Builders of motor control cabinets need a three-pole switch-disconnector-fuse: a hand-worked isolating switch with a replaceable fuse in each pole. It screws to the back plate with M5 screws, supply above and load below, though either end may be live. An electrician works it through the door, changes fuses from the front with a puller, and must find both ends of each fuse dead in Off.

A quarter turn clockwise switches on. A 45° turn the other way, Test, works only the auxiliary switches. Making and breaking speed must not depend on the hand. The door handle has a 10 mm square shaft; its padlock pushes in a 5.5 mm bolt, 12.8 mm right of the shaft, which must lock Off. Covers may open only with a tool.

The maker moulds and stamps switchgear. Its presses take copper up to 4 mm thick, and assembly is by hand.

| Item | Target or limit |
|---|---|
| Volume | 20,000 a year |
| Duty | 125 A, 690 V, 50 Hz, AC-23, IEC 60947-3 |
| Fuses | size 00, IEC 60269-2, 11 W each; body 30 mm wide, 78.5 mm overall |
| Fault | 50 kA prospective; fuses pass 14 kA peak |
| Terminal rise | 70 K at most |
| Impulse | 8 kV; 8 mm of air between poles and to earthed metal |
| Off | 10 mm of open gap at each end of a fuse |
| Pole pitch | 36 mm |
| Space, covers shut | 190 wide, 185 high, 140 mm deep |
| Cables | M8 lugs, 20 mm wide, 13 N m |
| Handle | 6 N m to work; stands 10 N m |
| Life | 8,000 operations |
| Welded contact | handle stays 15° short of Off |
| Auxiliary push | 1.5 mm |
| Cover opening | 90° |
| Front protection | IP20, terminal shrouds fitted |

The designer's answer:

**Where the switch goes**

The pitch settles the layout. A 30 mm fuse in a 36 mm pole leaves 6 mm, so no switch fits beside it. A switch above the fuse needs a chamber about 79 mm high, plus 78.5 mm of fuse and 23.5 mm of terminal at each end: 204.5 mm against 185. I put the switch behind the fuse. The bay's floor comes at 58 mm from the mounting plane, the fuse's blades seat at 73, its grip lugs reach 118 and the cover's face is at 126.

Each pole is a module of two alike shell halves in PA6-GF30 V0, with 2 mm main walls. The drive is a fourth module on the right, also 36 mm wide.

**Four breaks a pole**

Since either end may be live, I need a break above and below the fuse. Butt contacts are the simple choice, but fault current blows them apart. At 14 kA the repulsion is about 10⁻⁷ × 14,000² × 2.3 = 45 N a spot, so six bridges of two spots need some 540 N of spring. Instead, each bridge is a pair of copper blades gripping fixed knives. Each blade carries 7 kA, repulsion falls to about 11 N a spot, and the pair attracts itself with 2×10⁻⁷ × 7,000² × 28/7.5, about 37 N. A small spring adds 27 to 30 N a blade.

A rotor carries both bridges of a pole. The four knives stand 90° apart, so a 45° turn puts the blades' arms midway between them, with 7.9 mm from arm to knife at every break. The middle of each blade is the awkward place: its spring seat stands only 3.1 mm from a knife's tip. A 2 mm fence on the rotor, welded to the cap, walls it off.

The knives are 4 × 10 mm, the press limit, and taper only under the blades. A blade pair has 38.5 mm² and a jaw pair 34.5 mm², which gives 3.6 A/mm². The jaws are CuCr1Zr, which keeps its spring when warm, backed by a stainless clip; the other conductors are plain copper. All the copper is silvered. The fixed knife stands edge-on to the flat terminal, so I blank the two separately and laser-weld them.

Three notched steel plates at each break split and cool the arc. Gas leaves at the top and bottom, away from the operator.

**Taking the speed out of the hand**

The handle's axis runs front to back and the rotors' runs across. Bevel gears alone would join them, but the contacts would then creep with a slow hand. I put a spring toggle between: a crank of 10 mm radius that swings 112°, with dead centre at 65° from Off. One spring would push the spindle sideways; two opposed struts cancel.

Each spring has 2.5 mm wire and about 46 N/mm. It is squeezed 2.0 mm in Off and 8.8 mm at dead centre, so 94 and 405 N. The two together ask at most 4.2 N m of the hand.

If the crank were fixed to the pinion, dead centre would come after 65 × 10/17 = 38° of rotor travel, and the contacts touch at about 29.5°. The hand would close them. So the crank pins get 35.5° of free travel between the pinion's dogs. The rotors then stand at 17° at dead centre, with 2.9 mm still open, and the contacts touch about 21° of crank later. On opening they part about 15° after dead centre.

The pinion turns 76.5°, and 10 and 17 teeth make that 45°. The springs release 2.4 J on closing and 3.4 J on opening. A vane on the wheel lands on a polyurethane buffer at each end, and on opening the slots in the spring guides also stop the crank.

An index cam on the spindle has detent notches at Off, On and Test. Its dogs run free of the crank for 45° toward Test, so the rotors stay still. A track on it lifts the auxiliary slide near On and Test. The padlock's bolt passes a notch in the spindle's flange that lines up only in Off, and bends a plastic finger into a slot in the cam. The flange is 25.6 mm across, so outside Off it overlaps the bolt by 12.8 − 10.05 = 2.75 mm, half the bolt's width. At 21.4 mm across it would catch only about 0.65 mm, and a forced bolt could then lock On.

**Steel through an insulated stack**

The cross shaft is 7 × 8 mm key steel, which enters no rotor that stands a quarter turn wrong. Neighbouring rotors' hubs plug 9 mm into each other and sleeve the shaft. Lapped tubes do the same round the tie rods and rivets. The back seam is lapped too, with a vulcanised fibre strip where the laps meet.

**Making it**

At 20,000 a year, moulds and progressive dies suit the repeated pieces. One shell mould serves 120,000 halves; it asks for 0.5° draft and cored bosses. The clear polycarbonate covers need side cores for the ears and behind the finger rib at the top. Copper, arc plates, crank plates and guides are stamped. The gears are metal injection moulded and hardened, since dogs, journal and teeth come in one piece; the cam is pressed and sintered, so its walls run straight. The spindle is die-cast zinc, tapped afterwards. Screws, nuts, rivets, inserts, dowel pins and the E-clip are bought.

**Putting it together**

Jaws are riveted to straps, contacts welded to terminals, and each rotor loaded and capped. These go into one shell with the nuts, liner and arc plates; the other shell is riveted on. The struts are squeezed and locked by their anchor pins, and the crank is pressed together round them. Spindle, slide, plunger, cam and toggle go into the lid. The geared shaft and pinion go into the case, then the foot and lid are screwed on. The poles slide onto the shaft, two tie rods clamp the stack, and the covers snap on.

**Against the brief**

- Volume: tooled for; not costed.
- Pitch: met, 36 mm.
- Mounting: met, 5.4 mm slots between the poles for the M5 screws.
- Space: met, 169 × 164 × 126 mm over rod heads, foot and covers.
- Open gap: 2 × 7.9 = 15.8 mm at each end of a fuse. By way of the floating arc plates I estimate 12 mm. To be tested, together with the fence's weld.
- Impulse: 16 mm between neighbouring terminals, at least 9 mm through the hub joints; to be tested. An M5 cap head on a washer, right beside a terminal, is only about 2.75 + 5.6 = 8.3 mm from it round the shell's wall, so the screws' heads and places have to be laid down.
- AC-23 breaking, 14 kA and 70 K: to be tested. I expect about 50 W of loss, fuses included.
- Fuses: met; 30 mm bodies in 32 mm bays, 78.5 mm overall in clips 57 mm apart inside and 80 mm outside, 6 mm blades in jaws under 5 mm open.
- M8 lugs: they fit; 13 N m on the caged nuts is to be tested.
- Handle, 6 N m: about 4.6 with friction, an estimate to be tested.
- Handle, 10 N m: puts about 800 N on the lid's stop rib; to be tested, also against a welded contact. Locked in Off it puts about 780 N at the padlock's bolt; whether the flange's 1.5 mm edge and the plastic finger bear that has to be worked out.
- Life: to be tested. The power springs reach about 975 MPa in 2,100 MPa wire, a fatigue margin I put at only 1.2, so I have them ground, shot-peened and preset.
- Welded contact: the handle stops 31.5° short of Off, perhaps 21° with all play taken up. That is barely on the On side of dead centre, at 20°; to be tested on worn samples.
- Auxiliary push: met, 1.9 mm.
- Cover: met, 123°. Its catch is reached by screwdriver through a 15 × 3.55 mm window; its hold against a bare-handed pull is to be tested.
- IP20: the probe windows are 8.4 × 6.3 mm, too small for a finger; to be tested with the shrouds on.

There are two more weak spots, and both stay open. A screwdriver opens a cover even in On, so the cabinet door's interlock has to guard that. With the door open nothing does, and a fuse could be pulled under load, so the switch itself must hold all three covers shut except in Off. That need is missed. It takes a bar across the poles, moved by the spindle, that blocks the three catches; its drive, its way past the live clips and its load on the handle have to be worked out. A hand that stops just before dead centre leaves only 2.9 mm at each break. The crank needs a longer swing, and the pinion's dogs as much more free travel, so that the rotors start later; how much must be worked out before release.

The model that follows has no interlock for the covers, and must not be released without one.

design.py (build123d, millimetres) builds the pieces and their assembly, and ends with product, the parts list, where each made piece names the folder of its shop programs. Its other words: bodies: what moves as one, the first standing still; joins: how the copies of a body hold; joints: a tree, each at 0 in the pose drawn; after: joints that move first; holds_by: the pair that keeps a setting, or hand, or load; stops: copies that meet at the end of a range; loops: pins that close a linkage; couples: gears, screws, belts and cables; followers: pushed along until they touch; springs: their two ends; order: each copy with the way it comes from, and how far; show: about six seconds of the product at work; stands: false if it is held, hung or bolted down; mounted: what a wall, door or bench holds; along: threaded on before the wire is fixed; pushed: stays until it is moved on; limbs: a latch, tab or flap that bends as part of its piece; yearly: how many are made in a year; spec: the ratings, loads, sizes and flows of such a product; tools: tool points with their payload. Part 1 of 2:

FILE: design.py
"""Three-pole 125 A switch-disconnector-fuse for NH00 blade fuses, in Off."""
from math import acos, asin, atan, atan2, cos, degrees, hypot, pi, radians, sin, tan

from build123d import *


# Depths count forward from the mounting plane, heights from the cross shaft, widths from a module's middle.
# Pieces of the poles and the case: X depth, Y height, Z width. Covers, lid and drive: X width, Y height, Z depth.
# A box of four numbers is (x0, x1, y0, y1).
PITCH, POLES, AXIS_HEIGHT = 36, 3, 83
WALL, DRAFT, PLAY, ROUND = 2, 0.5, 0.2, 0.6
SIDE = PITCH / 2
INNER = SIDE - WALL

# Pole shell
NECK, SHOULDER, END, END_WALL = 12.75, 39.5, 57.5, 3
NECK_INNER = NECK - WALL
TONGUE_TOP, TONGUE_DEPTH = 81, 20.5
BACK_RELIEF = [(5, 19), (0, 19)]
BACK_LAP, BACK_TONGUE, BACK_REBATE = 5, (1, 1.9), (0.85, 2.3)  # makes the way through the seam to the mounting plate 13 long
LINER, LINER_HALF, LINER_BACK, LINER_HOOK = 1, 14, 7.1, (6, 9.6, 12, 15.6)  # covers the seam where the two laps meet
SHELL_FRONT, SHELL_RIM, RIM_STEP = 103.5, 98.5, 8.5
AIR_DEPTH, AIR_TOP = 81.5, 46
NOTCH_DEPTH, NOTCH_HALF = 72, 5
LUG_DEPTH, LUG_TOP, LUG_CHAMFER, LUG_BLEND, MOUNT_SLOT = 9, 79.5, 3, 3, 5.4  # M5 screws between the poles
LABEL_SEAT, LABEL_SINK = (11.5, 52, -17.5, 17.5), 0.4
TOP_RIB, TOP_BLOCK, TOP_BLOCK_HALF = (48.5, 50, 57, 58.5), (40, 52, 57, 59.7), 1.5
VENTS = [((50.5, 54.5, 56.5, 60), 11.5), ((65.5, 69, 53.5, 60), 8), ((75.5, 79, 52, 60), 7)]  # box, inner end
TOP_SINKS = [((32, 36, 56.8, 60), 8.5), ((53, 82, 56.8, 60), 0.6)]  # box, half width
NECK_SINK, NECK_SINK_END = (29.5, 38, 39.6, 42.5), 12
CATCH_EDGE, CATCH_SILL = 94, 53.8  # the cover's catch hooks 1.8 deep behind a sill
CATCH_CUT = [(81, 2.2), (84, 4), (90.9, 4), (91, 7.5), (CATCH_EDGE - 0.1, 7.5), (CATCH_EDGE, 4), (SHELL_FRONT + 1, 4)]
PIVOT, PIVOT_D, PIVOT_LENGTH = (94, 51.5), 6, 1.6
SHAFT_DEPTH, BEARING_D, BEARING_END = 32.5, 16.1, 12.5
SHAFT, SHAFT_CORNER = (7, 8), 0.5  # key steel to DIN 6880, which enters no rotor that stands a quarter turn wrong
DOWELS, DOWEL_LENGTH = [(SHAFT_DEPTH, 27, 5), (68, 15, 7)], 1.2  # depth, height, diameter
TIE, TIE_HOLE, TIE_TUBE, TIE_SPIGOT, TIE_LAP = (46, 37), 5.4, 10.4, 7.8, 8
TIE_D, TIE_LENGTH, TIE_THREAD, TIE_HEAD_D, TIE_HEAD, TIE_KEY, TIE_SOCKET = 5, 153.5, 16, 8.5, 5, 4, 2.5
RIVET, RIVET_D, RIVET_SEAT, RIVET_SINK_D = (67, 44.5), 3, 9, 7
RIVET_TUBE, RIVET_SPIGOT, RIVET_LAP = 8.2, 5.5, 7
FLOOR_BACK, FLOOR = 56.5, 58
BAFFLE = (70.5, 72.5, 46, 56)  # leads arc gas to the middle vent
LEDGE_FRONT, LEDGE_HALF, LEDGE_LIP = 98, 6.5, 3.6
SPRING_STOP = [(70, 42.5), (73.6, 42.5), (73.6, 46.3), (83, 46.3), (83, 47.8), (72, 47.8), (72, 46.5), (70, 46.5)]
KNIFE_RIBS = [(1, 17, 26, 28), (49, 57, 22, 24)]

# Terminals for M8 cable lugs
BAR, TERMINAL_WIDTH, TERMINAL_BACK, TERMINAL_TOP, TERMINAL_FOOT = 3, 20, 19, 78.3, 36
BOLT_HEIGHT, BOLT_HOLE, BOLT_CHAMFER = 70.5, 8.5, 0.5
KEY_HEIGHT, KEY_WIDTH, KEY_DEPTH, TENON = 51, 4, 2, 10
NUT_FLATS, NUT_THICK, NUT_SILL, NUT_WINDOW, NUT_RIBS = 13, 6.5, 3, 8, 5  # square nut to DIN 557, caged on all four flats
NUT_FLOOR, NUT_ROOF = BOLT_HEIGHT - (NUT_FLATS + 0.3) / 2, BOLT_HEIGHT + (NUT_FLATS + 0.3) / 2

# Contacts, greased
THROW = 45
KNIFE, KNIFE_WIDTH, KNIFE_TIP, KNIFE_R = 4, 10, 6, 18  # 40 mm2; it tapers only under the blades
KNIFE_BACK, KNIFE_SIDE = 7.5, 14.3
BEVEL, BEVEL_ANGLE, BEVEL_RUN_OUT = 0.6, 15, 4
BLADE, BLADE_WIDTH, BLADE_HEEL, BLADE_R, BLADE_ROLL = 3.5, 5.5, 8.3, 21.5, 0.4  # 38.5 mm2 a pair
WEB, ROTOR_D, POCKET_TOP, FENCE, SHAFT_FIT = 3.4, 34.5, 5.9, 2, 0.06
HUB_LEFT, HUB_SPIGOT, HUB_LAP, HUB_WAIST = 14, 13, 9, 10  # each hub plugs into the next: 20 of creepage to the shaft
CAP_WALL, CONTACT_SPRING_AT, PILOTS, PILOT_D = 1.5, 12.5, [(0, 13), (0, -13)], 3
CONTACT_SPRING = dict(wire=0.8, outer=4.8, active_coils=3, free_length=6.7, fitted_length=5.6)  # 30 N on the knives
CUPS = [(CONTACT_SPRING_AT, 0), (-CONTACT_SPRING_AT, 0)]
CUP_D, CUP_SEAT, CUP_PEG_D, CUP_PEG = CONTACT_SPRING["outer"] + 2 * PLAY, WEB / 2 + BLADE + CONTACT_SPRING["fitted_length"], 3.2, 2.5
ARC_PLATE, ARC_WIDTH, ARC_FOOT, ARC_OFFSETS, ARC_LEAD, COMB, COMB_WALL = 1, 31.6, 18.8, (-2.5, 0, 2.5), 21, 8, 1.1
ARC_LONG, ARC_SHORT = 10.2, 5.6
ARC_NOTCHES = {ARC_LONG: [(0, 6.8), (3.3, 6.6), (6.3, 1)], ARC_SHORT: [(0, 6.8), (3.3, 6.6)]}
CHUTES = [(ARC_LEAD + 90 * k, length) for k, length in enumerate((ARC_SHORT, ARC_LONG) * 2)]  # one in each break: angle, length of its plates

# Fuse clips to IEC 60269-2, size NH00: the body reaches 15 behind the blades' seat, the grip lugs 45 before it, 8 short of the cover's face
CLIP_GAP, JAW_GAP, BLADE_SEAT, STRAP_BACK = 57, 4.95, FLOOR + 15, 51.5
JAW, JAW_WIDTH, JAW_RADIUS, JAW_RIVETS, JOGGLE, FLARE = 1.5, 11.5, 1.5, (56.2, 62.8), 20, 20
CLIP_KEYS = [(57, 67.2, 27.2, 28.5), (48, 65, 40, 42), (44.7, 46.7, 28.5, 33)]  # ribs under, over and behind the strap
CLIP_WALL = (65.7, 67.2)
CLIP_HEIGHT = (CLIP_GAP + JAW_WIDTH) / 2
CLIP_TOP = CLIP_GAP / 2 + JAW_WIDTH
JAW_ARM, JAW_LEAN = 13.5, 2.5  # the jaws lean in and grip the fuse's blade on one line, far from the rivets
JOGGLE_RISE = (JAW_GAP - KNIFE) / 2 + JAW_ARM * sin(radians(JAW_LEAN))
JOGGLE_RUN = (JOGGLE_RISE - (2 * JAW_RADIUS + JAW) * (1 - cos(radians(JOGGLE)))) / sin(radians(JOGGLE))
JAW_PATH = [(15.6, JOGGLE), (JOGGLE_RUN, -JOGGLE - JAW_LEAN), (JAW_ARM, FLARE), (3, 0)]  # straight, then bend
CLIP_STRIP, CLIP_WIDTH, CLIP_RADIUS, CLIP_LEG, CLIP_AT = 1, 10, 4, 10.5, (79, 30.5)
CLIP_FREE = 3.5  # degrees that each leg is bent further than it sits: 90 N with a fuse in
PIP_D, PIP, PIP_ALONG = 2.5, 0.8, 8  # the clip spring snaps over a half-shear on the arm of each jaw
PIP_RISE = JOGGLE_RISE - PIP_ALONG * sin(radians(JAW_LEAN))
CLIP_MOUTH, CLIP_TOE = KNIFE + 2 * (PIP_RISE + JAW) + CLIP_WIDTH * sin(radians(JAW_LEAN)), 1  # the legs toe in, so that their tips press
CLIP_BACK = CLIP_MOUTH + 2 * CLIP_LEG * sin(radians(CLIP_TOE)) - 2 * CLIP_RADIUS * cos(radians(CLIP_TOE))
CLIP_PATH = [(CLIP_LEG, 90 + CLIP_TOE), (CLIP_BACK, 90 + CLIP_TOE), (CLIP_LEG, 0)]

# Fuse cover
COVER_FRONT, COVER_WALL, COVER_SIDE, COVER_NECK, COVER_END, COVER_HEEL = 126, 1.6, 17.7, 12.5, 57.8, 105.6
COVER_RIM = SHELL_RIM + PLAY
RIM_CUTS = [((-SIDE, SIDE, AIR_TOP - PLAY, COVER_END), SHELL_FRONT), ((0, SIDE, RIM_STEP - PLAY, COVER_END), SHELL_FRONT),  # box, depth
            ((-SIDE, 0, -SHOULDER, 1.5 - RIM_STEP), SHELL_FRONT + PLAY), ((-SIDE, SIDE, -SHOULDER - 1, 0.1 - SHOULDER), COVER_HEEL)]
PROBE_WINDOW, CATCH_WINDOW = (-4.2, 4.2, 20, 26.3), (-7.5, 7.5, 52.4, 55.95)
GRIP_TOP, GRIP_GROOVES, STIFFENER, STIFFENER_D = 60.2, (30.5, 33, 35.5), 33, 4
CATCH_HALF, CATCH_BENT = 7.3, 4.6
CATCH = [(49.4, 125), (55.6, 125), (55.6, 93.1), (52.4, 88), (50.3, 88)]  # height, depth
EAR, EAR_WIDTH, EAR_FRONT, EAR_LEAD = (13.1, 15), 12, 119, (1.3, 2.4)
COVER_OPEN = 123

# Case and lid
CASE_X = POLES * PITCH
CASE_BACK, CASE_END, SEAM, NOSE, BULKHEAD = 3, 59.5, 41, 50, 46.5
NOSE_END = CASE_END - WALL - PLAY
CASE_WINDOW, CASE_WINDOW_WIDTH = (8, 20, -61, -56), 10
SEAM_NOTCHES, SEAM_NOTCH_HALF = [(24, 28, 58.5, 61), (33, 38, 58.5, 61)], 2.5
CASE_BEARING_END, CASE_SCREWS = 14.1, [(14, 27), (14, 50)]
RAIL, RAIL_HEIGHTS = (13.3, 15.6), (25, 39)
LID_FRONT, BAND_FRONT, LID_TOP, LID_RIM = 79, 85.5, 58.5, 15.5  # between its rims the lid's top falls toward the front
UPPER_BAND = [(15.5, 46), (15.5, 50.5), (16.7, 50.5), (16.7, 54), (5, 54), (5, LID_TOP)]
LOWER_BAND = [(-15.5, 16.4), (6, 16.4), (6, 19), (15.5, 19), (15.5, 32.2), (-15.5, 32.2)]
BAND_CORES = [((-2.2, 2.2, 49.6, 56.8), 83.5), ((-13.5, 4, 18.4, 22.7), 83.5), ((-13.5, 13.5, 20.8, 28.5), 81.5),
              ((-6, 6, 28.2, 30.5), 83.5)]  # box, depth
BAY_WINDOWS = [(5.5, 8.7, 33.5, 45), (10.5, 13.8, 33.5, 45)]
HOOK_SLITS = [(5.5, 13.3, 47.8, 49.5), (7.6, 12.6, 29.8, 31)]
HOOK_SEATS = [(6, 7.9, 49, 52), (11.4, 13.3, 49, 52), (5.5, 13.3, 45.5, 48), (7.6, 12.6, 30.5, 33)]
BAND_GROOVE, BAND_SINK = (-13.6, 13.6, 24.2, 26.8), 2
BLOCK_GROOVE = (-0.6, 0.6, 58, 60)
LID_LABELS = [(-16.3, 16.3, -57, -30), (-16.3, 16.3, -24.6, 9)]
LID_SCREW, LID_SCREW_SEAT = (14.2, 12.2), 75.5
# The handle's padlock bolt passes a notch in the spindle's flange, only in Off, and presses the finger into the cam
LOCK_X, LOCK_D, LOCK_FACE, LOCK_BENT = 12.8, 6, 77.5, 5
LOCK_TIP, LOCK_TIP_D, LOCK_ARM, LOCK_ROOT, LOCK_BOSS = 5, 4, 2.7, -28, 3
LOCK_PEGS, LOCK_PEG_D, STAKE_D, STAKE = (-32, -40), 2.5, 4, 1.5

# Spindle: socket for the handle's keyed shaft, 10 square with corners chamfered 1.5
HUB_FRONT, HUB_D, HUB_FLATS, SOCKET, SOCKET_FLOOR, SOCKET_GROOVE = 93.5, 18, 16.5, 10.4, 74, (-2.5, 2.5, -6, 0)
LOBE_AT, LOBE_D, FLANGE_D, FLANGE, SET_SCREW_DEPTH = 9.8, 8.4, 25.6, 1.5, 83.5  # outside Off the flange covers half the padlock's bolt
POINTER = [(6, -8.8), (1, -16)]
JOURNAL_D, CAM_SEAT_D, CAM_FLATS, CORE_D, CORE_END = 16, 11, 8.4, 4.5, 62.5
ARBOR_D, ARBOR_END, ARBOR_ROOM = 7, 44, 1
CIRCLIP_BORE, CIRCLIP_D, CIRCLIP, CIRCLIP_MOUTH = 6, 12, 0.7, 5.3  # DIN 6799

# Toggle drive, greased
ON, TEST, TAKE_UP, SWING, DEAD_CENTRE = 90, 45, 12, 112, 65
TOGGLE_DEPTH, CRANK_R, CRANK_PLATE, CRANK_GAP, CRANK_LOBE = 58.5, 10, 2.5, 2, 11
CRANK_PIN, CRANK_PIN_LENGTH, CRANK_COLLAR = 5, 15, 6
CRANK_OFF = 90 + DEAD_CENTRE
CRANK_HALF = CRANK_GAP / 2 + CRANK_PLATE + PLAY
CIRCLIP_AT = TOGGLE_DEPTH - CRANK_HALF - CIRCLIP
DOG_HUB_D, DOG_D = 14.4, 22
ANCHOR, ANCHOR_D, ANCHOR_LENGTH, ANCHOR_BOSS, ANCHOR_BOSS_END, ANCHOR_LEAD = 45.5, 4, 28, 8, 67, 0.8
ANCHOR_BOSS_WIDTH, ANCHOR_RIB_AT = 11, 4  # in Off the ends of the guides' slots stop the crank on the anchor pins
GUIDE, GUIDE_EYE, GUIDE_STEM, GUIDE_COLLAR, GUIDE_SEAT = 1.5, 10.4, 8, 12, 8.5
SEAT_WASHER = 1.6
PIN_X, PIN_Y = CRANK_R * cos(radians(CRANK_OFF)), CRANK_R * sin(radians(CRANK_OFF))
REACH, LEAN = hypot(PIN_X, ANCHOR - PIN_Y), degrees(atan2(ANCHOR - PIN_Y, -PIN_X))
WASHER_AT = REACH - ANCHOR_D / 2 - SEAT_WASHER
POWER_SPRING = dict(wire=2.5, outer=13.5, active_coils=6.5, free_length=32.2, fitted_length=WASHER_AT - GUIDE_SEAT)  # 94 N in Off, 405 N at dead centre
CAM_D, CAM_BACK, CAM_FRONT, CAM_FIT = 30, 66.5, 71.5, 0.06
DETENT_ROOT, DETENT_SLOPE, DETENT_RUN_OUT = 10.6, 36, (5.4, -9.6)  # the flanks ease off, so that the pressure angle stays under 45
AUX_TRACK, AUX_RAMP = 12.7, (10, 4)  # the auxiliary slide rises only in the last 12 degrees to On and to Test
ON_STOP, CAM_LUG, CAM_LUG_FRONT = 95, (10.2, 16, 0, 4), 76.5  # in On the cam's lug meets a buttressed rib in the lid
ON_RIBS = [(9, 15.5, -2.5, 0), (12, 14.5, -9, -1)]
MODULE, PINION_TEETH, WHEEL_TEETH, PRESSURE_ANGLE, PROFILE_SHIFT, BACKLASH = 1.5, 10, 17, 25, 0.2, 0.15
PINION_THROW = THROW * WHEEL_TEETH / PINION_TEETH  # a welded contact stops the crank before dead centre, and the handle well short of Off
LOST_MOTION = SWING - PINION_THROW  # either way the crank is past dead centre before the contacts touch or part
PINION_OFF = DEAD_CENTRE - LOST_MOTION / 2
PINION_TOE, PINION_D, PINION_JOURNAL, THRUST_FACE, END_FLOAT = 9, 25, 14, 47.4, 0.15
WHEEL_TOE, WHEEL_HEEL, WHEEL_BACK, WHEEL_D, WHEEL_HUB, WHEEL_WAIST, WHEEL_PIN, WHEEL_PIN_AT = 4.5, 11, 12, 27, 16.8, -2, 3, 2.5
WHEEL_COLLAR, WHEEL_PIN_HOLE = 19.5, 3.5  # the flats drive the shaft; the pin only keeps it in
VANE, VANE_R, VANE_END = 4, 26.5, -2  # at each end of the throw a vane on the wheel lands on a rubber buffer
BUFFER = [(16.5, VANE / 2), (25.5, VANE / 2), (27, 12), (15, 12)]
CRADLE = [(13, 29, 6, 13), (13, 36.3, 12, 14.5), (13, 15, 13, 54.6), (24.5, 30.3, 13, 16), (26.5, 28.5, 20, 52)]
SHAFT_ENDS = (HUB_LAP - HUB_LEFT - CASE_X, INNER)
SLIDE_BACK, SLIDE, SLIDE_HALF, SLIDE_FOOT, SLIDE_TOP, SLIDE_SEAT, NOSE_D = 68.3, 3, 15.5, 16.5, 39, 19.5, 4
SLIDE_FINGER = (11, 13.3, 34.5, 38.5)
PLUNGER_TOP, PLUNGER_RAIL = 37, (6, 7.4, -39, -22)
SPRING_ROOM = ANCHOR - ANCHOR_BOSS / 2 - SLIDE_SEAT
AUX_SPRING = dict(wire=0.7, outer=5.5, active_coils=10, free_length=25.5, fitted_length=SPRING_ROOM)
DETENT_SPRING = dict(wire=1, outer=6, active_coils=13, free_length=28.5, fitted_length=SPRING_ROOM)

# Mounting foot, from the middle of the case
FOOT, FOOT_RADIUS, FOOT_PLATE, FOOT_CORNER = 2, 2, (10, 38, -AXIS_HEIGHT, -61), 5
FOOT_FLANGE, FOOT_FLANGE_HEIGHTS = 21, (-57, -17)
FOOT_HOLES, FOOT_HOLE_D, FOOT_SLOT = [(20.5, -75), (31, -75)], 8, (17.8, 23.2, -80.3, -75)


def polar(radius, angle):
    return radius * cos(radians(angle)), radius * sin(radians(angle))


def outline(points, radius=0):
    with BuildSketch() as sketch:
        Polygon(*points, align=None)
        if radius:
            fillet(sketch.vertices(), radius)
    return sketch.sketch


def about_x(points):
    return [*points, *[(x, -y) for x, y in reversed(points)]]


def about_y(points):
    return [*points, *[(-x, y) for x, y in reversed(points)]]


def rect(x0, x1, y0, y1):
    return outline([(x0, y0), (x1, y0), (x1, y1), (x0, y1)])


def disc(diameter, *centres):
    with BuildSketch() as sketch:
        with Locations(*centres or [(0, 0)]):
            Circle(diameter / 2)
    return sketch.sketch


def twice(sketch, about=Plane.XZ):
    return Sketch([*sketch.faces(), *sketch.mirror(about).faces()])


def prism(sketch, start, end, angle=DRAFT):
    """The sketch extruded along Z from start to end, narrowing by the draft angle."""
    root = Plane((0, 0, start), z_dir=(0, 0, end - start))
    solids = [Solid.extrude(Pos(Z=start) * face, (0, 0, end - start)) for face in sketch.faces()]
    return Part([s.draft(s.faces() - s.faces().filter_by(Plane.XY), root, angle) if angle else s for s in solids])


def pad(sketch, start, end, angle=DRAFT, on=Plane.XY):
    add(on * prism(sketch, start, end, angle))


def pocket(sketch, start, end, angle=DRAFT, on=Plane.XY):
    add(on * prism(sketch, start, end, angle), mode=Mode.SUBTRACT)


def room(sketch, start, end):
    """A drafted hollow with rounded corners."""
    hollow = prism(sketch, start, end).solid()
    return hollow.fillet(ROUND, hollow.edges() - hollow.edges().group_by(Axis.Z)[0])


def stacking_face(bearing_end, dowels):
    """Shaft bearing, and the pegs and holes by which a module sits on the next."""
    pad(disc(BEARING_D + 2 * WALL, (SHAFT_DEPTH, 0)), INNER, bearing_end)
    pocket(disc(BEARING_D + 0.1, (SHAFT_DEPTH, 0)), bearing_end, SIDE)
    for depth, height, diameter in dowels:
        pad(disc(diameter - PLAY, (depth, -height)), SIDE, SIDE + DOWEL_LENGTH)
        pocket(disc(diameter, (depth, height)), SIDE, INNER)


def lapped_tube(at, diameter, spigot, lap, hole, root, mouth):
    """Sleeves above and below for a steel fastener: one runs inside the other shell's, from -lap to lap, for creepage."""
    upper, lower = at, (at[0], -at[1])
    pocket(disc(diameter + PLAY, upper), 0, lap)
    pad(disc(diameter, upper), root, lap)
    pad(disc(spigot, upper), lap, -lap)
    pad(disc(diameter, lower), root, -lap)
    pocket(disc(spigot + PLAY, lower), -lap, lap + PLAY)
    pocket(disc(hole + PLAY, upper), -lap, mouth)
    pocket(disc(hole, lower), lap, mouth)


def round_shaft(angle):
    return Pos(SHAFT_DEPTH) * Rot(Z=angle)


def back_strip(near, far, short):
    """The upper half of the back wall, between two distances from its outside."""
    depth, height = BACK_RELIEF[0]
    outer, inner = ([(depth + d, short), (depth + d, height + d), (d, height + d), (d, NUT_ROOF - short)] for d in (near, far))
    return outline([*outer, *inner[::-1]], 0.4)


def shell_body():
    with BuildPart() as body:
        pad(outline(about_x([*BACK_RELIEF, (0, LUG_TOP), (LUG_DEPTH + 1, LUG_TOP), (TONGUE_DEPTH, TONGUE_TOP), (TONGUE_DEPTH, END),
                             (SHELL_FRONT, END), (SHELL_FRONT, AIR_TOP), (AIR_DEPTH, AIR_TOP)])), 0, NECK)
        pad(outline([*about_x([(0, SHOULDER), *BACK_RELIEF[::-1]]), (SHELL_FRONT, -SHOULDER), (SHELL_FRONT, -RIM_STEP), (SHELL_RIM, -RIM_STEP),
                     *about_x([(SHELL_RIM, -NOTCH_HALF), (NOTCH_DEPTH, -NOTCH_HALF)]), (SHELL_RIM, SHOULDER)]), 0, SIDE)
        pad(twice(disc(TIE_TUBE + 2 * PLAY, TIE)), 0, SIDE)
        # mounting lugs, each with half a screw slot
        with BuildSketch(mode=Mode.PRIVATE) as lug:
            add([rect(0, LUG_DEPTH, SHOULDER - 1, LUG_TOP), rect(0, TONGUE_DEPTH, SHOULDER - 1, SHOULDER)])
            fillet(lug.vertices().sort_by_distance((LUG_DEPTH, SHOULDER))[0], LUG_BLEND)
        pad(twice(lug.sketch), 0, SIDE)
        with BuildSketch(Plane.YZ):
            with Locations((SHOULDER + TONGUE_TOP / 2, SIDE)):
                SlotOverall(TONGUE_TOP, MOUNT_SLOT)
            Polygon((LUG_TOP, NECK), (LUG_TOP, SIDE), (LUG_TOP - 2 * LUG_CHAMFER, SIDE), align=None)
            mirror(about=Plane.YZ)
        extrude(amount=LUG_DEPTH + LUG_BLEND, mode=Mode.SUBTRACT)
    return body.part


def make_pole_shell():
    room_back = [(x + WALL, y + WALL) for x, y in BACK_RELIEF]
    terminal_front, nut_back = TERMINAL_BACK + BAR, TERMINAL_BACK - NUT_THICK - 0.1
    with BuildPart() as shell:
        add(shell_body())
        pad(twice(rect(*TOP_RIB)), 0, NECK)
        pad(twice(rect(*TOP_BLOCK)), 0, TOP_BLOCK_HALF)
        # switch chamber, fuse bay and nut cages
        for height, width in ((END - END_WALL, NECK_INNER), (SHOULDER - WALL, INNER)):
            add(room(outline(about_x([*room_back, (WALL, height), (SHELL_FRONT + 1, height)])), 0, width), mode=Mode.SUBTRACT)
        pocket(twice(rect(WALL, TERMINAL_BACK - WALL, SHOULDER, NUT_ROOF)), 0, NECK_INNER)
        for heights in ((SHOULDER - 2 * WALL, NUT_FLOOR - NUT_SILL), (NUT_FLOOR, LUG_TOP - 2 * WALL)):
            pocket(twice(rect(WALL, LUG_DEPTH - WALL, *heights)), 0, INNER - MOUNT_SLOT / 2)
        pocket(twice(rect(nut_back, terminal_front, NUT_FLOOR, NUT_ROOF)), 0, NUT_WINDOW)
        pocket(twice(rect(TERMINAL_BACK - 1.5, terminal_front, BOLT_HEIGHT, TONGUE_TOP - WALL)), 0, NUT_WINDOW)
        pad(twice(rect(1, TERMINAL_BACK - 1, NUT_FLOOR - NUT_SILL, NUT_FLOOR)), NECK_INNER, 0)
        pad(twice(rect(nut_back - WALL, nut_back, NUT_FLOOR - 1, NUT_ROOF + 1)), NECK_INNER, BOLT_HOLE / 2 + PLAY)
        for low in (BOLT_HEIGHT - NUT_RIBS, BOLT_HEIGHT + NUT_RIBS - WALL):
            pad(twice(rect(nut_back - 1, TERMINAL_BACK, low, low + WALL)), NECK_INNER, NUT_FLATS / 2 + 0.1)
        # keyed slots for the terminals
        pad(twice(rect(TERMINAL_BACK - WALL, terminal_front + WALL, SHOULDER, END - 1)), NECK_INNER, KNIFE / 2 + 0.5)
        pocket(twice(rect(TERMINAL_BACK - 0.1, terminal_front + 0.1, TERMINAL_FOOT, TONGUE_TOP + 1)), 0, TERMINAL_WIDTH / 2 + PLAY)
        key = rect(TERMINAL_BACK - 1, terminal_front + 1, KEY_HEIGHT - KEY_WIDTH / 2 + 0.1, KEY_HEIGHT + KEY_WIDTH / 2 - 0.1)
        pad(twice(key), NECK_INNER, TERMINAL_WIDTH / 2 - KEY_DEPTH + 0.6)
        # floor of the fuse bay, and the pocket that holds each clip
        pad(rect(FLOOR_BACK, FLOOR, 0.1 - CLIP_GAP / 2, CLIP_GAP / 2 - 0.1), INNER, 0)
        for rib in CLIP_KEYS:
            pad(twice(rect(*rib)), INNER if rib[3] < SHOULDER else NECK_INNER, 0)
        for root, top in ((INNER, SHOULDER - 1), (NECK_INNER, RIVET[1])):
            pad(twice(rect(*CLIP_WALL, CLIP_GAP / 2 - 1, top)), root, KNIFE / 2 + JAW + 0.1)
        pad(twice(rect(*BAFFLE)), NECK_INNER, 0)
        for rib in KNIFE_RIBS:
            pad(twice(rect(*rib)), INNER, KNIFE / 2 + 0.1)
        # the seam of the back wall is lapped and lined
        pad(back_strip(*BACK_TONGUE, PLAY), 0, -BACK_LAP)
        pad(twice(rect(*LINER_HOOK)), INNER, BACK_LAP + 0.5)
        pocket(rect(LINER_BACK - 0.1, LINER_BACK + LINER + PLAY, -LINER_HALF - PLAY, LINER_HALF + PLAY), 0, COMB)
        pocket(back_strip(*BACK_REBATE, 0).mirror(Plane.XZ), 0, BACK_LAP + PLAY)
        # ledges that lead the fuse blade in; they run out to the side wall
        pad(twice(rect(CLIP_WALL[1] - 1, LEDGE_FRONT, CLIP_GAP / 2, CLIP_GAP / 2 + WALL)), INNER, LEDGE_HALF)
        pad(twice(rect(LEDGE_FRONT - 3, LEDGE_FRONT, CLIP_GAP / 2, CLIP_GAP / 2 + WALL)), INNER, LEDGE_LIP)
        pad(twice(outline(SPRING_STOP)), NECK_INNER, WALL)
        pad(twice(rect(CATCH_EDGE, CATCH_EDGE + WALL, CATCH_SILL, END - 1)), NECK_INNER, 0)
        # the arc plates wedge into the combs of one shell; the plain wall of the other keeps them in
        slot = ARC_PLATE / 2 + (INNER - COMB) * tan(radians(DRAFT))
        half = ARC_OFFSETS[-1] + slot + COMB_WALL
        for angle, length in CHUTES:
            pad(round_shaft(angle) * rect(ARC_FOOT - COMB_WALL, ARC_FOOT + length + COMB_WALL, -half, half), INNER, COMB)
            for offset in ARC_OFFSETS:
                pocket(round_shaft(angle) * rect(ARC_FOOT - 0.1, ARC_FOOT + length + 0.1, offset - slot, offset + slot), COMB, INNER)
        pad(disc(DOWELS[0][2] + 3, DOWELS[0][:2]), INNER, INNER - 1.5)
        lapped_tube(TIE, TIE_TUBE, TIE_SPIGOT, TIE_LAP, TIE_HOLE, INNER, SIDE)
        pad(twice(disc(RIVET_SINK_D + 3, RIVET)), NECK_INNER, RIVET_SEAT - WALL)
        lapped_tube(RIVET, RIVET_TUBE, RIVET_SPIGOT, RIVET_LAP, RIVET_D + PLAY, RIVET_SEAT, RIVET_SEAT)
        pocket(twice(disc(RIVET_SINK_D, RIVET)), NECK, RIVET_SEAT)
        # outside
        stacking_face(BEARING_END, DOWELS)
        pocket(rect(*LABEL_SEAT), SIDE, SIDE - LABEL_SINK)
        pad(twice(disc(PIVOT_D, PIVOT)), NECK, NECK + PIVOT_LENGTH)
        for box, end in VENTS:
            pocket(twice(rect(*box)), NECK, end)
        for box, end in TOP_SINKS:
            pocket(twice(rect(*box)), 0, end)
        pocket(twice(rect(*NECK_SINK)), NECK, NECK_SINK_END)
        for way in (1, -1):
            pocket(outline(about_x(CATCH_CUT)), way * (END - END_WALL - 1), way * (END + 1), 0, Plane.XZ)
    return shell.part


def terminal_outline():
    half, low, high = TERMINAL_WIDTH / 2, KEY_HEIGHT - KEY_WIDTH / 2, KEY_HEIGHT + KEY_WIDTH / 2
    mortise = KNIFE / 2 + 0.05
    return about_y([(mortise, TERMINAL_FOOT + TENON + 1), (mortise, TERMINAL_FOOT), (half, TERMINAL_FOOT), (half, low),
                    (half - KEY_DEPTH, low), (half - KEY_DEPTH, high), (half, high), (half, TERMINAL_TOP)])


def make_terminal():
    with BuildPart() as terminal:
        pad(outline(terminal_outline(), 0.8), 0, BAR, 0)
        with Locations((0, BOLT_HEIGHT, BAR)):
            CounterSinkHole(BOLT_HOLE / 2, BOLT_HOLE / 2 + BOLT_CHAMFER, counter_sink_angle=90)
    return terminal.part


def knife(angle):
    """The four corners of the tapered end of a fixed knife that points at the shaft."""
    turned = [Vector(corner).rotate(Axis.Z, angle) for corner in about_x([(BLADE_R, KNIFE_WIDTH / 2), (KNIFE_R, KNIFE_TIP / 2)])]
    return [(SHAFT_DEPTH + v.X, v.Y) for v in turned]


def knife_outline(angle, first, last):
    """The knife, with its two edges drawn on to the depths first and last."""
    tip = knife(angle)
    before, after = ((depth, y + abs(depth - x)) for depth, (x, y) in ((first, tip[0]), (last, tip[3])))
    return [before, *tip, after]


def knife_flanks(angle):
    """The two edges that the blades ride over, with their run-out; the metal lies to their left."""
    tip = [Vector(corner) for corner in knife(angle)]
    return [(a - (b - a).normalized() * BEVEL_RUN_OUT, b + (b - a).normalized() * BEVEL_RUN_OUT) for a, b in (tip[:2], tip[2:])]


def bevel_knife(angle):
    edge, slope = KNIFE / 2 - BEVEL, tan(radians(BEVEL_ANGLE))
    wedge = outline([(-1, edge - slope), (KNIFE, edge + KNIFE * slope), (-1, KNIFE)])
    for start, end in knife_flanks(angle):
        pocket(twice(wedge), 0, (end - start).length, 0, Plane(start, (end - start).rotate(Axis.Z, 90), end - start))


def make_fixed_contact(bevelled=True):
    front, top = SHAFT_DEPTH - KNIFE_SIDE, TERMINAL_FOOT + TENON
    with BuildPart() as contact:
        pad(outline([*knife_outline(180 - THROW, KNIFE_BACK, front), (front, TERMINAL_FOOT), (TERMINAL_BACK + BAR, TERMINAL_FOOT),
                     (TERMINAL_BACK + BAR, top), (KNIFE_BACK, top)], 1), -KNIFE / 2, KNIFE / 2, 0)
        if bevelled:
            bevel_knife(180 - THROW)
    return contact.part


def make_clip_strap(bevelled=True):
    back, front, low = SHAFT_DEPTH + KNIFE_SIDE, FLOOR_BACK, CLIP_GAP / 2 + 1
    with BuildPart() as strap:
        with BuildSketch() as blank:
            Polygon(*knife_outline(THROW, back, front), (front, low), (BLADE_SEAT, low), (BLADE_SEAT, CLIP_TOP), (back, CLIP_TOP), align=None)
            add(disc(TIE_TUBE, TIE), mode=Mode.SUBTRACT)  # it sits round the tie rod's sleeve
            fillet(blank.vertices(), 1)
        extrude(amount=KNIFE / 2, both=True)
        pocket(disc(RIVET_D + PLAY, *[(depth, CLIP_HEIGHT) for depth in JAW_RIVETS]), -KNIFE, KNIFE, 0)
        if bevelled:
            bevel_knife(THROW)
    return strap.part


def bent_strip(path, radius, thickness, width):
    """A strip that starts along X on the XY plane and bends toward Z."""
    with BuildPart() as strip:
        with BuildLine():
            at, way = Vector(0, thickness / 2), Vector(1, 0)
            for straight, angle in path:
                at = Line(at, at + way * straight) @ 1
                if angle:
                    turned = way.rotate(Axis.Z, angle)
                    chord = 2 * (radius + thickness / 2) * sin(radians(abs(angle) / 2))
                    at, way = TangentArc(at, at + (way + turned).normalized() * chord, tangent=way) @ 1, turned
        with BuildSketch(Plane.YZ):
            Rectangle(thickness, width, align=(Align.MIN, Align.CENTER))
        add(sweep(mode=Mode.PRIVATE), rotation=(90, 0, 0))
    return strip.part


def make_clip_jaw():
    with BuildPart() as jaw:
        add(bent_strip(JAW_PATH, JAW_RADIUS, JAW, JAW_WIDTH))
        pocket(disc(RIVET_D + 0.1, *[(depth - STRAP_BACK, 0) for depth in JAW_RIVETS]), 0, JAW, 0)
        arm = Plane(Pos(CLIP_AT[0] - STRAP_BACK, 0, PIP_RISE) * Rot(Y=JAW_LEAN))
        pad(disc(PIP_D), PIP, JAW + PIP, 0, arm)
        pocket(disc(PIP_D), -PIP, PIP, 0, arm)
    return jaw.part


def make_clip_spring():
    with BuildPart() as spring:
        add(bent_strip(CLIP_PATH, CLIP_RADIUS, CLIP_STRIP, CLIP_WIDTH))
        with Locations(Pos(CLIP_HEIGHT - CLIP_AT[1]) * Rot(Y=-CLIP_TOE)):
            Hole((PIP_D + PLAY) / 2)
    return spring.part


def blade_outline(grow=0):
    """A bar with two arms at right angles, which run on past the tips."""
    heel, crotch, skew = BLADE_HEEL - grow, BLADE_HEEL + BLADE_WIDTH + grow, (BLADE_WIDTH / 2 + grow) / sin(radians(THROW))
    return about_x([(crotch, crotch - skew), (BLADE_R, BLADE_R - skew), (BLADE_R - skew, BLADE_R), (heel, heel + skew)])


def make_moving_blade():
    with BuildPart() as blade:
        with BuildSketch() as blank:
            add([outline(blade_outline()), disc(CONTACT_SPRING["outer"], CUPS[0])])
            Circle(BLADE_R, mode=Mode.INTERSECT)
            fillet(blank.vertices(), 0.8)
        extrude(amount=BLADE)
        fillet(blade.edges().group_by(Axis.Z)[0], BLADE_ROLL)  # the blank's rounded side faces the knives
    return blade.part


def make_rotor():
    with BuildSketch() as fences:  # they drive the blades, and in Off wall them off from the knives
        for grow, mode in ((PLAY + FENCE, Mode.ADD), (PLAY, Mode.SUBTRACT)):
            for angle in (0, 180):
                add(outline(blade_outline(grow)), rotation=angle, mode=mode)
            add(disc(CONTACT_SPRING["outer"] + 2 * grow, *CUPS), mode=mode)
        Circle(ROTOR_D / 2, mode=Mode.INTERSECT)
    with BuildPart() as rotor:
        pad(disc(ROTOR_D), 0, WEB / 2)
        pad(fences.sketch, 0, POCKET_TOP)
        pad(disc(PILOT_D, *PILOTS), 0, HUB_LEFT)  # they lead the cap down over the blades
        mirror(about=Plane.XY)
        right, socket = PITCH - HUB_LEFT - PLAY, HUB_LAP - HUB_LEFT
        for end in (-HUB_LEFT, right):  # the long end reaches into the next module's bearing
            pad(disc(BEARING_D), 0, end)
        pad(disc(HUB_SPIGOT), right, right + HUB_LAP)
        pocket(disc(HUB_SPIGOT + PLAY), -HUB_LEFT, socket)
        for mouth in (socket, right + HUB_LAP):
            shaft_bore(mouth, HUB_WAIST)
    return rotor.part


def shaft_section(grow=0):
    x, y = (size / 2 + grow for size in SHAFT)
    return outline(about_x([(-x, y), (x, y)]), SHAFT_CORNER)


def shaft_bore(mouth, waist):
    pocket(shaft_section(SHAFT_FIT + abs(mouth - waist) * tan(radians(DRAFT))), mouth, waist)


def cap_bores():
    return [prism(disc(CUP_D, *CUPS), POCKET_TOP, CUP_SEAT), prism(disc(BEARING_D + 0.1), POCKET_TOP, CUP_SEAT + CAP_WALL)]


def make_rotor_cap():
    with BuildPart() as cap:
        pad(disc(ROTOR_D), POCKET_TOP, POCKET_TOP + CAP_WALL)
        pad(disc(BEARING_D + 2 * CAP_WALL), POCKET_TOP, CUP_SEAT + CAP_WALL)
        pad(disc(CUP_D + 2 * CAP_WALL, *CUPS), POCKET_TOP, CUP_SEAT + CAP_WALL)
        add(cap_bores(), mode=Mode.SUBTRACT)
        pad(disc(CUP_PEG_D, *CUPS), CUP_SEAT, CUP_SEAT - CUP_PEG, 3)  # the springs are pushed onto these
        pocket(disc(PILOT_D + 0.1, *PILOTS), POCKET_TOP + CAP_WALL, POCKET_TOP)
    return cap.part


def make_arc_plate(length=ARC_LONG):
    with BuildPart() as plate:
        pad(outline(about_x([(length, ARC_WIDTH / 2), (0, ARC_WIDTH / 2), *ARC_NOTCHES[length]]), 0.8), -ARC_PLATE / 2, ARC_PLATE / 2, 0)
    return plate.part


def make_seam_liner():
    with BuildPart() as liner:
        pad(outline(about_x([(0.1 - COMB, LINER_HALF), (COMB - 0.1, LINER_HALF)]), 0.5), 0, LINER, 0)
    return liner.part


def cover_outline(inset=0):
    side, neck, shoulder, end = (size - inset for size in (COVER_SIDE, COVER_NECK, SHOULDER, COVER_END))
    return outline(about_y(about_x([(neck, -end), (neck, -shoulder), (side, -shoulder)])))


def ear_outline():
    """An ear with a closed eye; it springs sideways over the pivot."""
    depth, height = PIVOT
    with BuildSketch() as ear:
        with Locations((-height, depth)):
            Circle(EAR_WIDTH / 2)
            Rectangle(EAR_WIDTH, EAR_FRONT - depth, align=(Align.CENTER, Align.MIN))
            Circle((PIVOT_D + PLAY) / 2, mode=Mode.SUBTRACT)
    return ear.sketch


def cover_room():
    tip = PIVOT[0] - EAR_WIDTH / 2
    lead_in = outline(about_y([(EAR[0] + EAR_LEAD[0], AIR_DEPTH), (EAR[0] + EAR_LEAD[0], tip), (EAR[0] - PLAY, tip + EAR_LEAD[1])]))
    return [room(cover_outline(COVER_WALL), COVER_RIM, COVER_FRONT - COVER_WALL), Plane.XZ * prism(lead_in, SHOULDER, TONGUE_TOP, 0),
            prism(rect(-EAR[0], EAR[0], -TONGUE_TOP, -SHOULDER), AIR_DEPTH, COVER_HEEL),
            *[prism(rect(*box), COVER_RIM, depth, 0) for box, depth in RIM_CUTS]]


def catch_window():
    return prism(rect(*CATCH_WINDOW), COVER_FRONT, CATCH_EDGE - PLAY)


def make_fuse_cover():
    inside = COVER_FRONT - COVER_WALL
    with BuildPart() as catch:
        pad(outline(CATCH), -CATCH_HALF, CATCH_HALF, 0, Plane.YZ)
        pad(rect(-CATCH_HALF, CATCH_HALF, END - END_WALL, END - 1), SHELL_FRONT, inside, 0)
        add(prism(rect(-CATCH_HALF, CATCH_HALF, AIR_TOP, COVER_END), COVER_FRONT, AIR_DEPTH), mode=Mode.INTERSECT)
    with BuildPart() as cover:
        pad(cover_outline(), COVER_RIM, COVER_FRONT)
        chamfer(cover.edges().group_by(Axis.Z)[-1], 0.5)
        for way in (1, -1):
            pad(ear_outline(), way * (COVER_NECK - 1), way * EAR[1], 0, Plane.YZ)
        add(cover_room(), mode=Mode.SUBTRACT)
        pad(rect(1 - COVER_NECK, COVER_NECK - 1, COVER_END - 1, GRIP_TOP), inside, COVER_FRONT)
        pad(disc(STIFFENER_D, (STIFFENER, inside)) & rect(0, SHOULDER, 0, inside), -INNER - 0.5, INNER + 0.5, 0, Plane.YZ)
        for height in GRIP_GROOVES:
            pocket(rect(-INNER, INNER, height - 0.6, height + 0.6), COVER_FRONT, COVER_FRONT - LABEL_SINK)
        pocket(twice(rect(*PROBE_WINDOW)), COVER_FRONT, inside)
        add(catch.part)
        add(catch_window(), mode=Mode.SUBTRACT)  # a screwdriver through it presses the catch down
    return cover.part


def make_cross_shaft():
    with BuildPart() as shaft:
        pad(shaft_section(), *SHAFT_ENDS, 0)
        pocket(disc(WHEEL_PIN - 0.02, (0, WHEEL_PIN_AT)), -SHAFT[0], SHAFT[0], 0, Plane.YZ)
    return shaft.part


def case_body():
    return prism(outline(about_x([(CASE_BACK, CASE_END), (SEAM, CASE_END), (SEAM, NOSE_END), (NOSE, NOSE_END)])), 0, SIDE)


def make_case_half():
    anchor_end = TOGGLE_DEPTH - ANCHOR_LENGTH / 2 - 0.1
    with BuildPart() as case:
        add(case_body())
        fillet(case.edges().group_by(Axis.Z)[-1].filter_by_position(Axis.X, 0, SEAM - 1), 1)
        add(room(outline(about_x([(CASE_BACK + WALL, CASE_END - WALL), (SEAM - WALL, CASE_END - WALL), (SEAM - WALL, NOSE_END - WALL),
                                  (BULKHEAD, NOSE_END - WALL)])), 0, INNER), mode=Mode.SUBTRACT)
        stacking_face(CASE_BEARING_END, DOWELS[:1])
        pad(twice(disc(TIE_TUBE - 1, TIE) & rect(0, NOSE - 1, 0, CASE_END)), INNER, 0)
        pocket(twice(disc(TIE_HOLE + 0.1, TIE)), 0, SIDE)
        # dovetailed cradles for the buffers, tied to the back wall, the end wall and a screw boss
        for box in CRADLE:
            pad(twice(round_shaft(180 + THROW / 2) * rect(*box)), INNER, 0)
        pocket(twice(round_shaft(180 + THROW / 2) * outline(BUFFER)), INNER, 0, -DRAFT)
        pad(twice(disc(7.5, *CASE_SCREWS)), INNER, 0)
        pocket(disc(4.1, *CASE_SCREWS), 0, SIDE)
        pocket(disc(2.9, *CASE_SCREWS).mirror(Plane.XZ), 0, SIDE)
        # bulkhead: the pinion's bearing and thrust faces, seats for the anchor pins and the lid's insert
        pad(twice(rect(anchor_end - 1.5, BULKHEAD + 1, TIE[1] + 3, NOSE_END - 1)), INNER, 0)
        pocket(twice(rect(anchor_end, NOSE - WALL, ANCHOR - WALL, NOSE_END - WALL)), SIDE, ANCHOR_D)
        pad(rect(NOSE - 7, BULKHEAD + 1, -LID_SCREW[1] - 3.5, -LID_SCREW[1] + 3.5), INNER, LID_SCREW[0] - 3.5)
        pocket(disc(PINION_JOURNAL + PLAY), BULKHEAD - 1, NOSE, 0, Plane.YZ)
        pocket(disc(PINION_D + 1), BULKHEAD - 1, THRUST_FACE, 0, Plane.YZ)
        pocket(disc(ANCHOR_D + 0.05, (ANCHOR, 0), (-ANCHOR, 0)), anchor_end, NOSE, 0, Plane.YZ)
        pocket(disc(ANCHOR_D + 2 * ANCHOR_LEAD, (ANCHOR, 0), (-ANCHOR, 0)), NOSE, NOSE - ANCHOR_LEAD, 45, Plane.YZ)
        pocket(insert_hole(), NOSE, NOSE - 7, 0, Plane.YZ)
        pad(twice(rect(NOSE - 1, SLIDE_BACK - PLAY, *RAIL_HEIGHTS)), *RAIL)
        pocket(rect(*CASE_WINDOW), 0, CASE_WINDOW_WIDTH)
        for notch in SEAM_NOTCHES:
            pocket(twice(rect(*notch)), 0, SEAM_NOTCH_HALF)
    return case.part


def make_buffer():
    with BuildPart() as buffer:
        pad(outline(BUFFER), PLAY - INNER, INNER - PLAY, 0)
    return buffer.part


def insert_hole():
    return disc(3.5, (-LID_SCREW[1], LID_SCREW[0]))


def lid_dowel_hole():
    depth, height, diameter = DOWELS[1]
    return disc(diameter + PLAY, (height, depth))


def lid_cores():
    """Pockets that keep the wall even behind the raised bands and in the anchor bosses."""
    inside = LID_FRONT - WALL
    return [*[prism(rect(*box), inside, depth) for box, depth in BAND_CORES], prism(twice(disc(ANCHOR_D - 0.5, (0, ANCHOR))), ANCHOR_BOSS_END, inside)]


def make_lid(staked=True):
    inside, screws = LID_FRONT - WALL, [LID_SCREW, (-LID_SCREW[0], -LID_SCREW[1])]
    pegs, peg_end = [(LOCK_X, height) for height in LOCK_PEGS], inside - LOCK_BOSS
    with BuildPart() as lid:
        pad(outline(about_x([(-SIDE, CASE_END), (SIDE, CASE_END)]), 1), SEAM, LID_FRONT)
        fillet(lid.edges().group_by(Axis.Z)[-1], 0.5)
        add(room(rect(-INNER, INNER, WALL - CASE_END, CASE_END - WALL), SEAM, inside), mode=Mode.SUBTRACT)
        pocket(rect(-PITCH, PITCH, WALL - CASE_END, CASE_END - WALL), SEAM, NOSE - INNER * tan(radians(DRAFT)))
        pocket(outline([(CASE_END, SEAM), (CASE_END, LID_FRONT), (LID_TOP, LID_FRONT)]), -LID_RIM, LID_RIM, 0, Plane.YZ)
        # bosses and rails inside
        pad(disc(JOURNAL_D + 3.2), inside, CAM_FRONT + PLAY)
        pad(disc(6.8, *screws), inside, LID_SCREW_SEAT - 2.5)
        pad(twice(rect(-ANCHOR_BOSS_WIDTH / 2, ANCHOR_BOSS_WIDTH / 2, ANCHOR - ANCHOR_BOSS / 2, ANCHOR + ANCHOR_BOSS / 2)), inside, ANCHOR_BOSS_END)
        for x in (-ANCHOR_RIB_AT, ANCHOR_RIB_AT):
            pad(twice(rect(x - WALL / 2, x + WALL / 2, ANCHOR + 3, CASE_END - 1)), inside, ANCHOR_BOSS_END)
        pad(twice(rect(RAIL[0] + 1, INNER + 0.5, *RAIL_HEIGHTS), Plane.YZ), inside, SLIDE_BACK + SLIDE + PLAY)
        pad(twice(rect(*PLUNGER_RAIL), Plane.YZ), inside, SLIDE_BACK + SLIDE + PLAY)
        for rib in ON_RIBS:
            pad(Rot(Z=ON_STOP) * rect(*rib), inside, CAM_FRONT + 2 * PLAY)
        pad(disc(LOCK_PEG_D, *pegs), inside, peg_end, 0)
        head = STAKE_D if staked else LOCK_PEG_D  # the pegs are heat-staked over the lock finger
        pad(disc(head, *pegs), peg_end, peg_end - STAKE * (STAKE_D / head) ** 2, 0)
        pocket(twice(disc(ANCHOR_D + 0.1, (0, ANCHOR))), ANCHOR_BOSS_END, TOGGLE_DEPTH + ANCHOR_LENGTH / 2 + 0.1)
        # bay for two auxiliary switches
        pad(outline(about_y(UPPER_BAND)), LID_FRONT - 1, BAND_FRONT)
        pad(outline(LOWER_BAND), LID_FRONT - 1, BAND_FRONT)
        add(lid_cores(), mode=Mode.SUBTRACT)
        for window in BAY_WINDOWS:
            pocket(twice(rect(*window), Plane.YZ), LID_FRONT, inside)
        for slit in HOOK_SLITS:
            pocket(twice(rect(*slit), Plane.YZ), BAND_FRONT, inside)
        for seat in HOOK_SEATS:
            pocket(twice(rect(*seat), Plane.YZ), BAND_FRONT, BAND_FRONT - BAND_SINK)
        pocket(rect(*BAND_GROOVE), BAND_FRONT, BAND_FRONT - BAND_SINK)
        pocket(rect(*BLOCK_GROOVE), BAND_FRONT, LID_FRONT)
        for label in LID_LABELS:
            pocket(rect(*label) - disc(FLANGE_D), LID_FRONT, LID_FRONT - LABEL_SINK)
        pocket(disc(JOURNAL_D + PLAY), LID_FRONT, CAM_FRONT)
        pocket(disc(LOCK_D, (LOCK_X, 0)), LID_FRONT, inside)
        pocket(disc(4.8, *screws), LID_FRONT, LID_SCREW_SEAT)
        pocket(disc(2.8, *screws), LID_SCREW_SEAT, LID_SCREW_SEAT - 2.5)
        pocket(lid_dowel_hole(), -SIDE, 0.5 - INNER, 0, Plane.YZ)
    return lid.part


def cam_seat(grow=0):
    return disc(CAM_SEAT_D + 2 * grow) & rect(-CAM_FLATS / 2 - grow, CAM_FLATS / 2 + grow, -CAM_SEAT_D, CAM_SEAT_D)


def socket_core():
    with BuildSketch() as socket:
        Rectangle(SOCKET, SOCKET)
        chamfer(socket.vertices(), 1.3)
        add(rect(*SOCKET_GROOVE))
    return [prism(socket.sketch, HUB_FRONT, SOCKET_FLOOR), prism(disc(CORE_D), SOCKET_FLOOR, CORE_END, 2)]


def make_spindle(tapped=True):
    base = LID_FRONT + PLAY
    with BuildSketch() as hub:
        Circle(HUB_D / 2)
        Rectangle(HUB_FLATS, HUB_FLATS, mode=Mode.INTERSECT)
    with BuildPart() as spindle:
        pad(disc(FLANGE_D), base, base + FLANGE, 2)
        pad(outline(about_y(POINTER)), base, base + FLANGE, 2)
        pad(hub.sketch, base, HUB_FRONT, 0.8)
        pad(disc(LOBE_D, (0, -LOBE_AT)), base, HUB_FRONT, 0.8)
        pad(disc(JOURNAL_D), base, CAM_FRONT)
        pad(cam_seat(), CAM_FRONT, TOGGLE_DEPTH + CRANK_HALF)
        pad(disc(ARBOR_D), TOGGLE_DEPTH + CRANK_HALF, ARBOR_END)
        chamfer(spindle.edges().sort_by(Axis.Z)[0], 1)
        pocket(disc(CIRCLIP_D) - disc(CIRCLIP_BORE), CIRCLIP_AT, CIRCLIP_AT + CIRCLIP + 0.05, 0)
        pocket(disc(LOCK_D + PLAY, (LOCK_X, 0)), base + FLANGE, base, 2)
        add(socket_core(), mode=Mode.SUBTRACT)
        if tapped:
            pocket(disc(2.05, (0, -LOBE_AT)), HUB_FRONT, HUB_FRONT - 6.3, 0)
            pocket(disc(2.5, (0, -LOBE_AT)), HUB_FRONT, HUB_FRONT - 5.4, 0)
            pocket(disc(4, (0, SET_SCREW_DEPTH)), 0, LOBE_AT + LOBE_D, 0, Plane.XZ)
    return spindle.part


def dogs(free_travel):
    """A hub with two sectors, between which the crank pins have so many degrees of free travel."""
    half = 90 - free_travel / 2 - degrees(asin(CRANK_PIN / 2 / CRANK_R))
    with BuildSketch() as sketch:
        with PolarLocations(0, 2):
            Polygon((0, 0), polar(DOG_D, -half), polar(DOG_D, half), align=None)
        Circle(DOG_D / 2, mode=Mode.INTERSECT)
        Circle(DOG_HUB_D / 2)
        fillet(sketch.vertices().filter_by(lambda corner: hypot(corner.X, corner.Y) < CRANK_R), ROUND)
    return sketch.sketch


def cam_dogs():
    return Rot(Z=DEAD_CENTRE + (TAKE_UP - TEST) / 2) * dogs(TAKE_UP + TEST) & cam_outline()

def cam_outline():
    """Notches for the detent below, the auxiliary slide's track above, and a slot for the lock finger."""
    half = (ON + TEST) / 2
    track = [polar(CAM_D, half / 2), polar(CAM_D / 2, half + AUX_RAMP[1]), polar(AUX_TRACK, half - AUX_RAMP[0])]
    with BuildSketch() as rim:
        Circle(CAM_D / 2)
        add(outline(about_x(track)) - disc(2 * AUX_TRACK), rotation=90 - TEST + half, mode=Mode.SUBTRACT)
        for angle in (-TEST, 0, ON):
            with PolarLocations(DETENT_ROOT, 1, 270 + angle):
                Polygon((0, 0), *about_x([polar(NOSE_D, DETENT_SLOPE - 90), DETENT_RUN_OUT]), align=None, mode=Mode.SUBTRACT)
        with Locations((LOCK_X + 2.3, LOCK_TIP)):
            SlotCenterToCenter(4, LOCK_TIP_D + 1.4, mode=Mode.SUBTRACT)
        fillet(rim.vertices(), ROUND)
    return rim.sketch


def cam_lug():
    return Rot(Z=ON_STOP + ON) * rect(*CAM_LUG) & cam_outline()


def make_index_cam():
    with BuildPart() as cam:
        pad(cam_outline(), CAM_BACK, CAM_FRONT, 0)
        pad(cam_lug(), CAM_FRONT, CAM_LUG_FRONT, 0)
        pad(cam_dogs(), CAM_BACK, TOGGLE_DEPTH + CRANK_HALF, 0)
        pocket(cam_seat(CAM_FIT), TOGGLE_DEPTH, CAM_FRONT, 0)
    return cam.part


def make_crank_plate():
    with BuildPart() as plate:
        with BuildSketch() as sketch:
            SlotCenterToCenter(2 * CRANK_R, CRANK_LOBE)
            Circle(DOG_HUB_D / 2)
            fillet(sketch.vertices().filter_by(lambda corner: abs(corner.X) < CRANK_R - 1), 3)
        extrude(amount=CRANK_PLATE)
        Hole((ARBOR_D + 0.1) / 2)
        with PolarLocations(CRANK_R, 2):
            Hole((CRANK_PIN - 0.02) / 2)
    return plate.part


def make_crank_pin():  # its collar spaces the crank plates and carries the guide
    with BuildPart() as pin:
        add(Pos(Z=-CRANK_PIN_LENGTH / 2) * make_pin(CRANK_PIN, CRANK_PIN_LENGTH))
        Cylinder(CRANK_COLLAR / 2, CRANK_GAP)
    return pin.part


def make_spring_guide():  # the anchor pin in its closed slot keeps the spring squeezed off the case
    eye, collar, stem, end = GUIDE_EYE / 2, GUIDE_COLLAR / 2, GUIDE_STEM / 2, REACH + 0.5
    with BuildPart() as guide:
        with BuildSketch():
            Polygon(*about_x([(0, -eye), (GUIDE_SEAT - 1.8, -eye), (GUIDE_SEAT - 1, -collar), (GUIDE_SEAT, -collar), (GUIDE_SEAT, -stem),
                              (end, -stem)]), align=None)
            add([disc(GUIDE_EYE), disc(GUIDE_STEM, (end, 0))])
            SlotCenterPoint(((REACH + ANCHOR - CRANK_R) / 2, 0), (REACH + 0.1, 0), ANCHOR_D + PLAY, mode=Mode.SUBTRACT)
        extrude(amount=GUIDE / 2, both=True)
        Hole((CRANK_COLLAR + PLAY) / 2)
    return guide.part
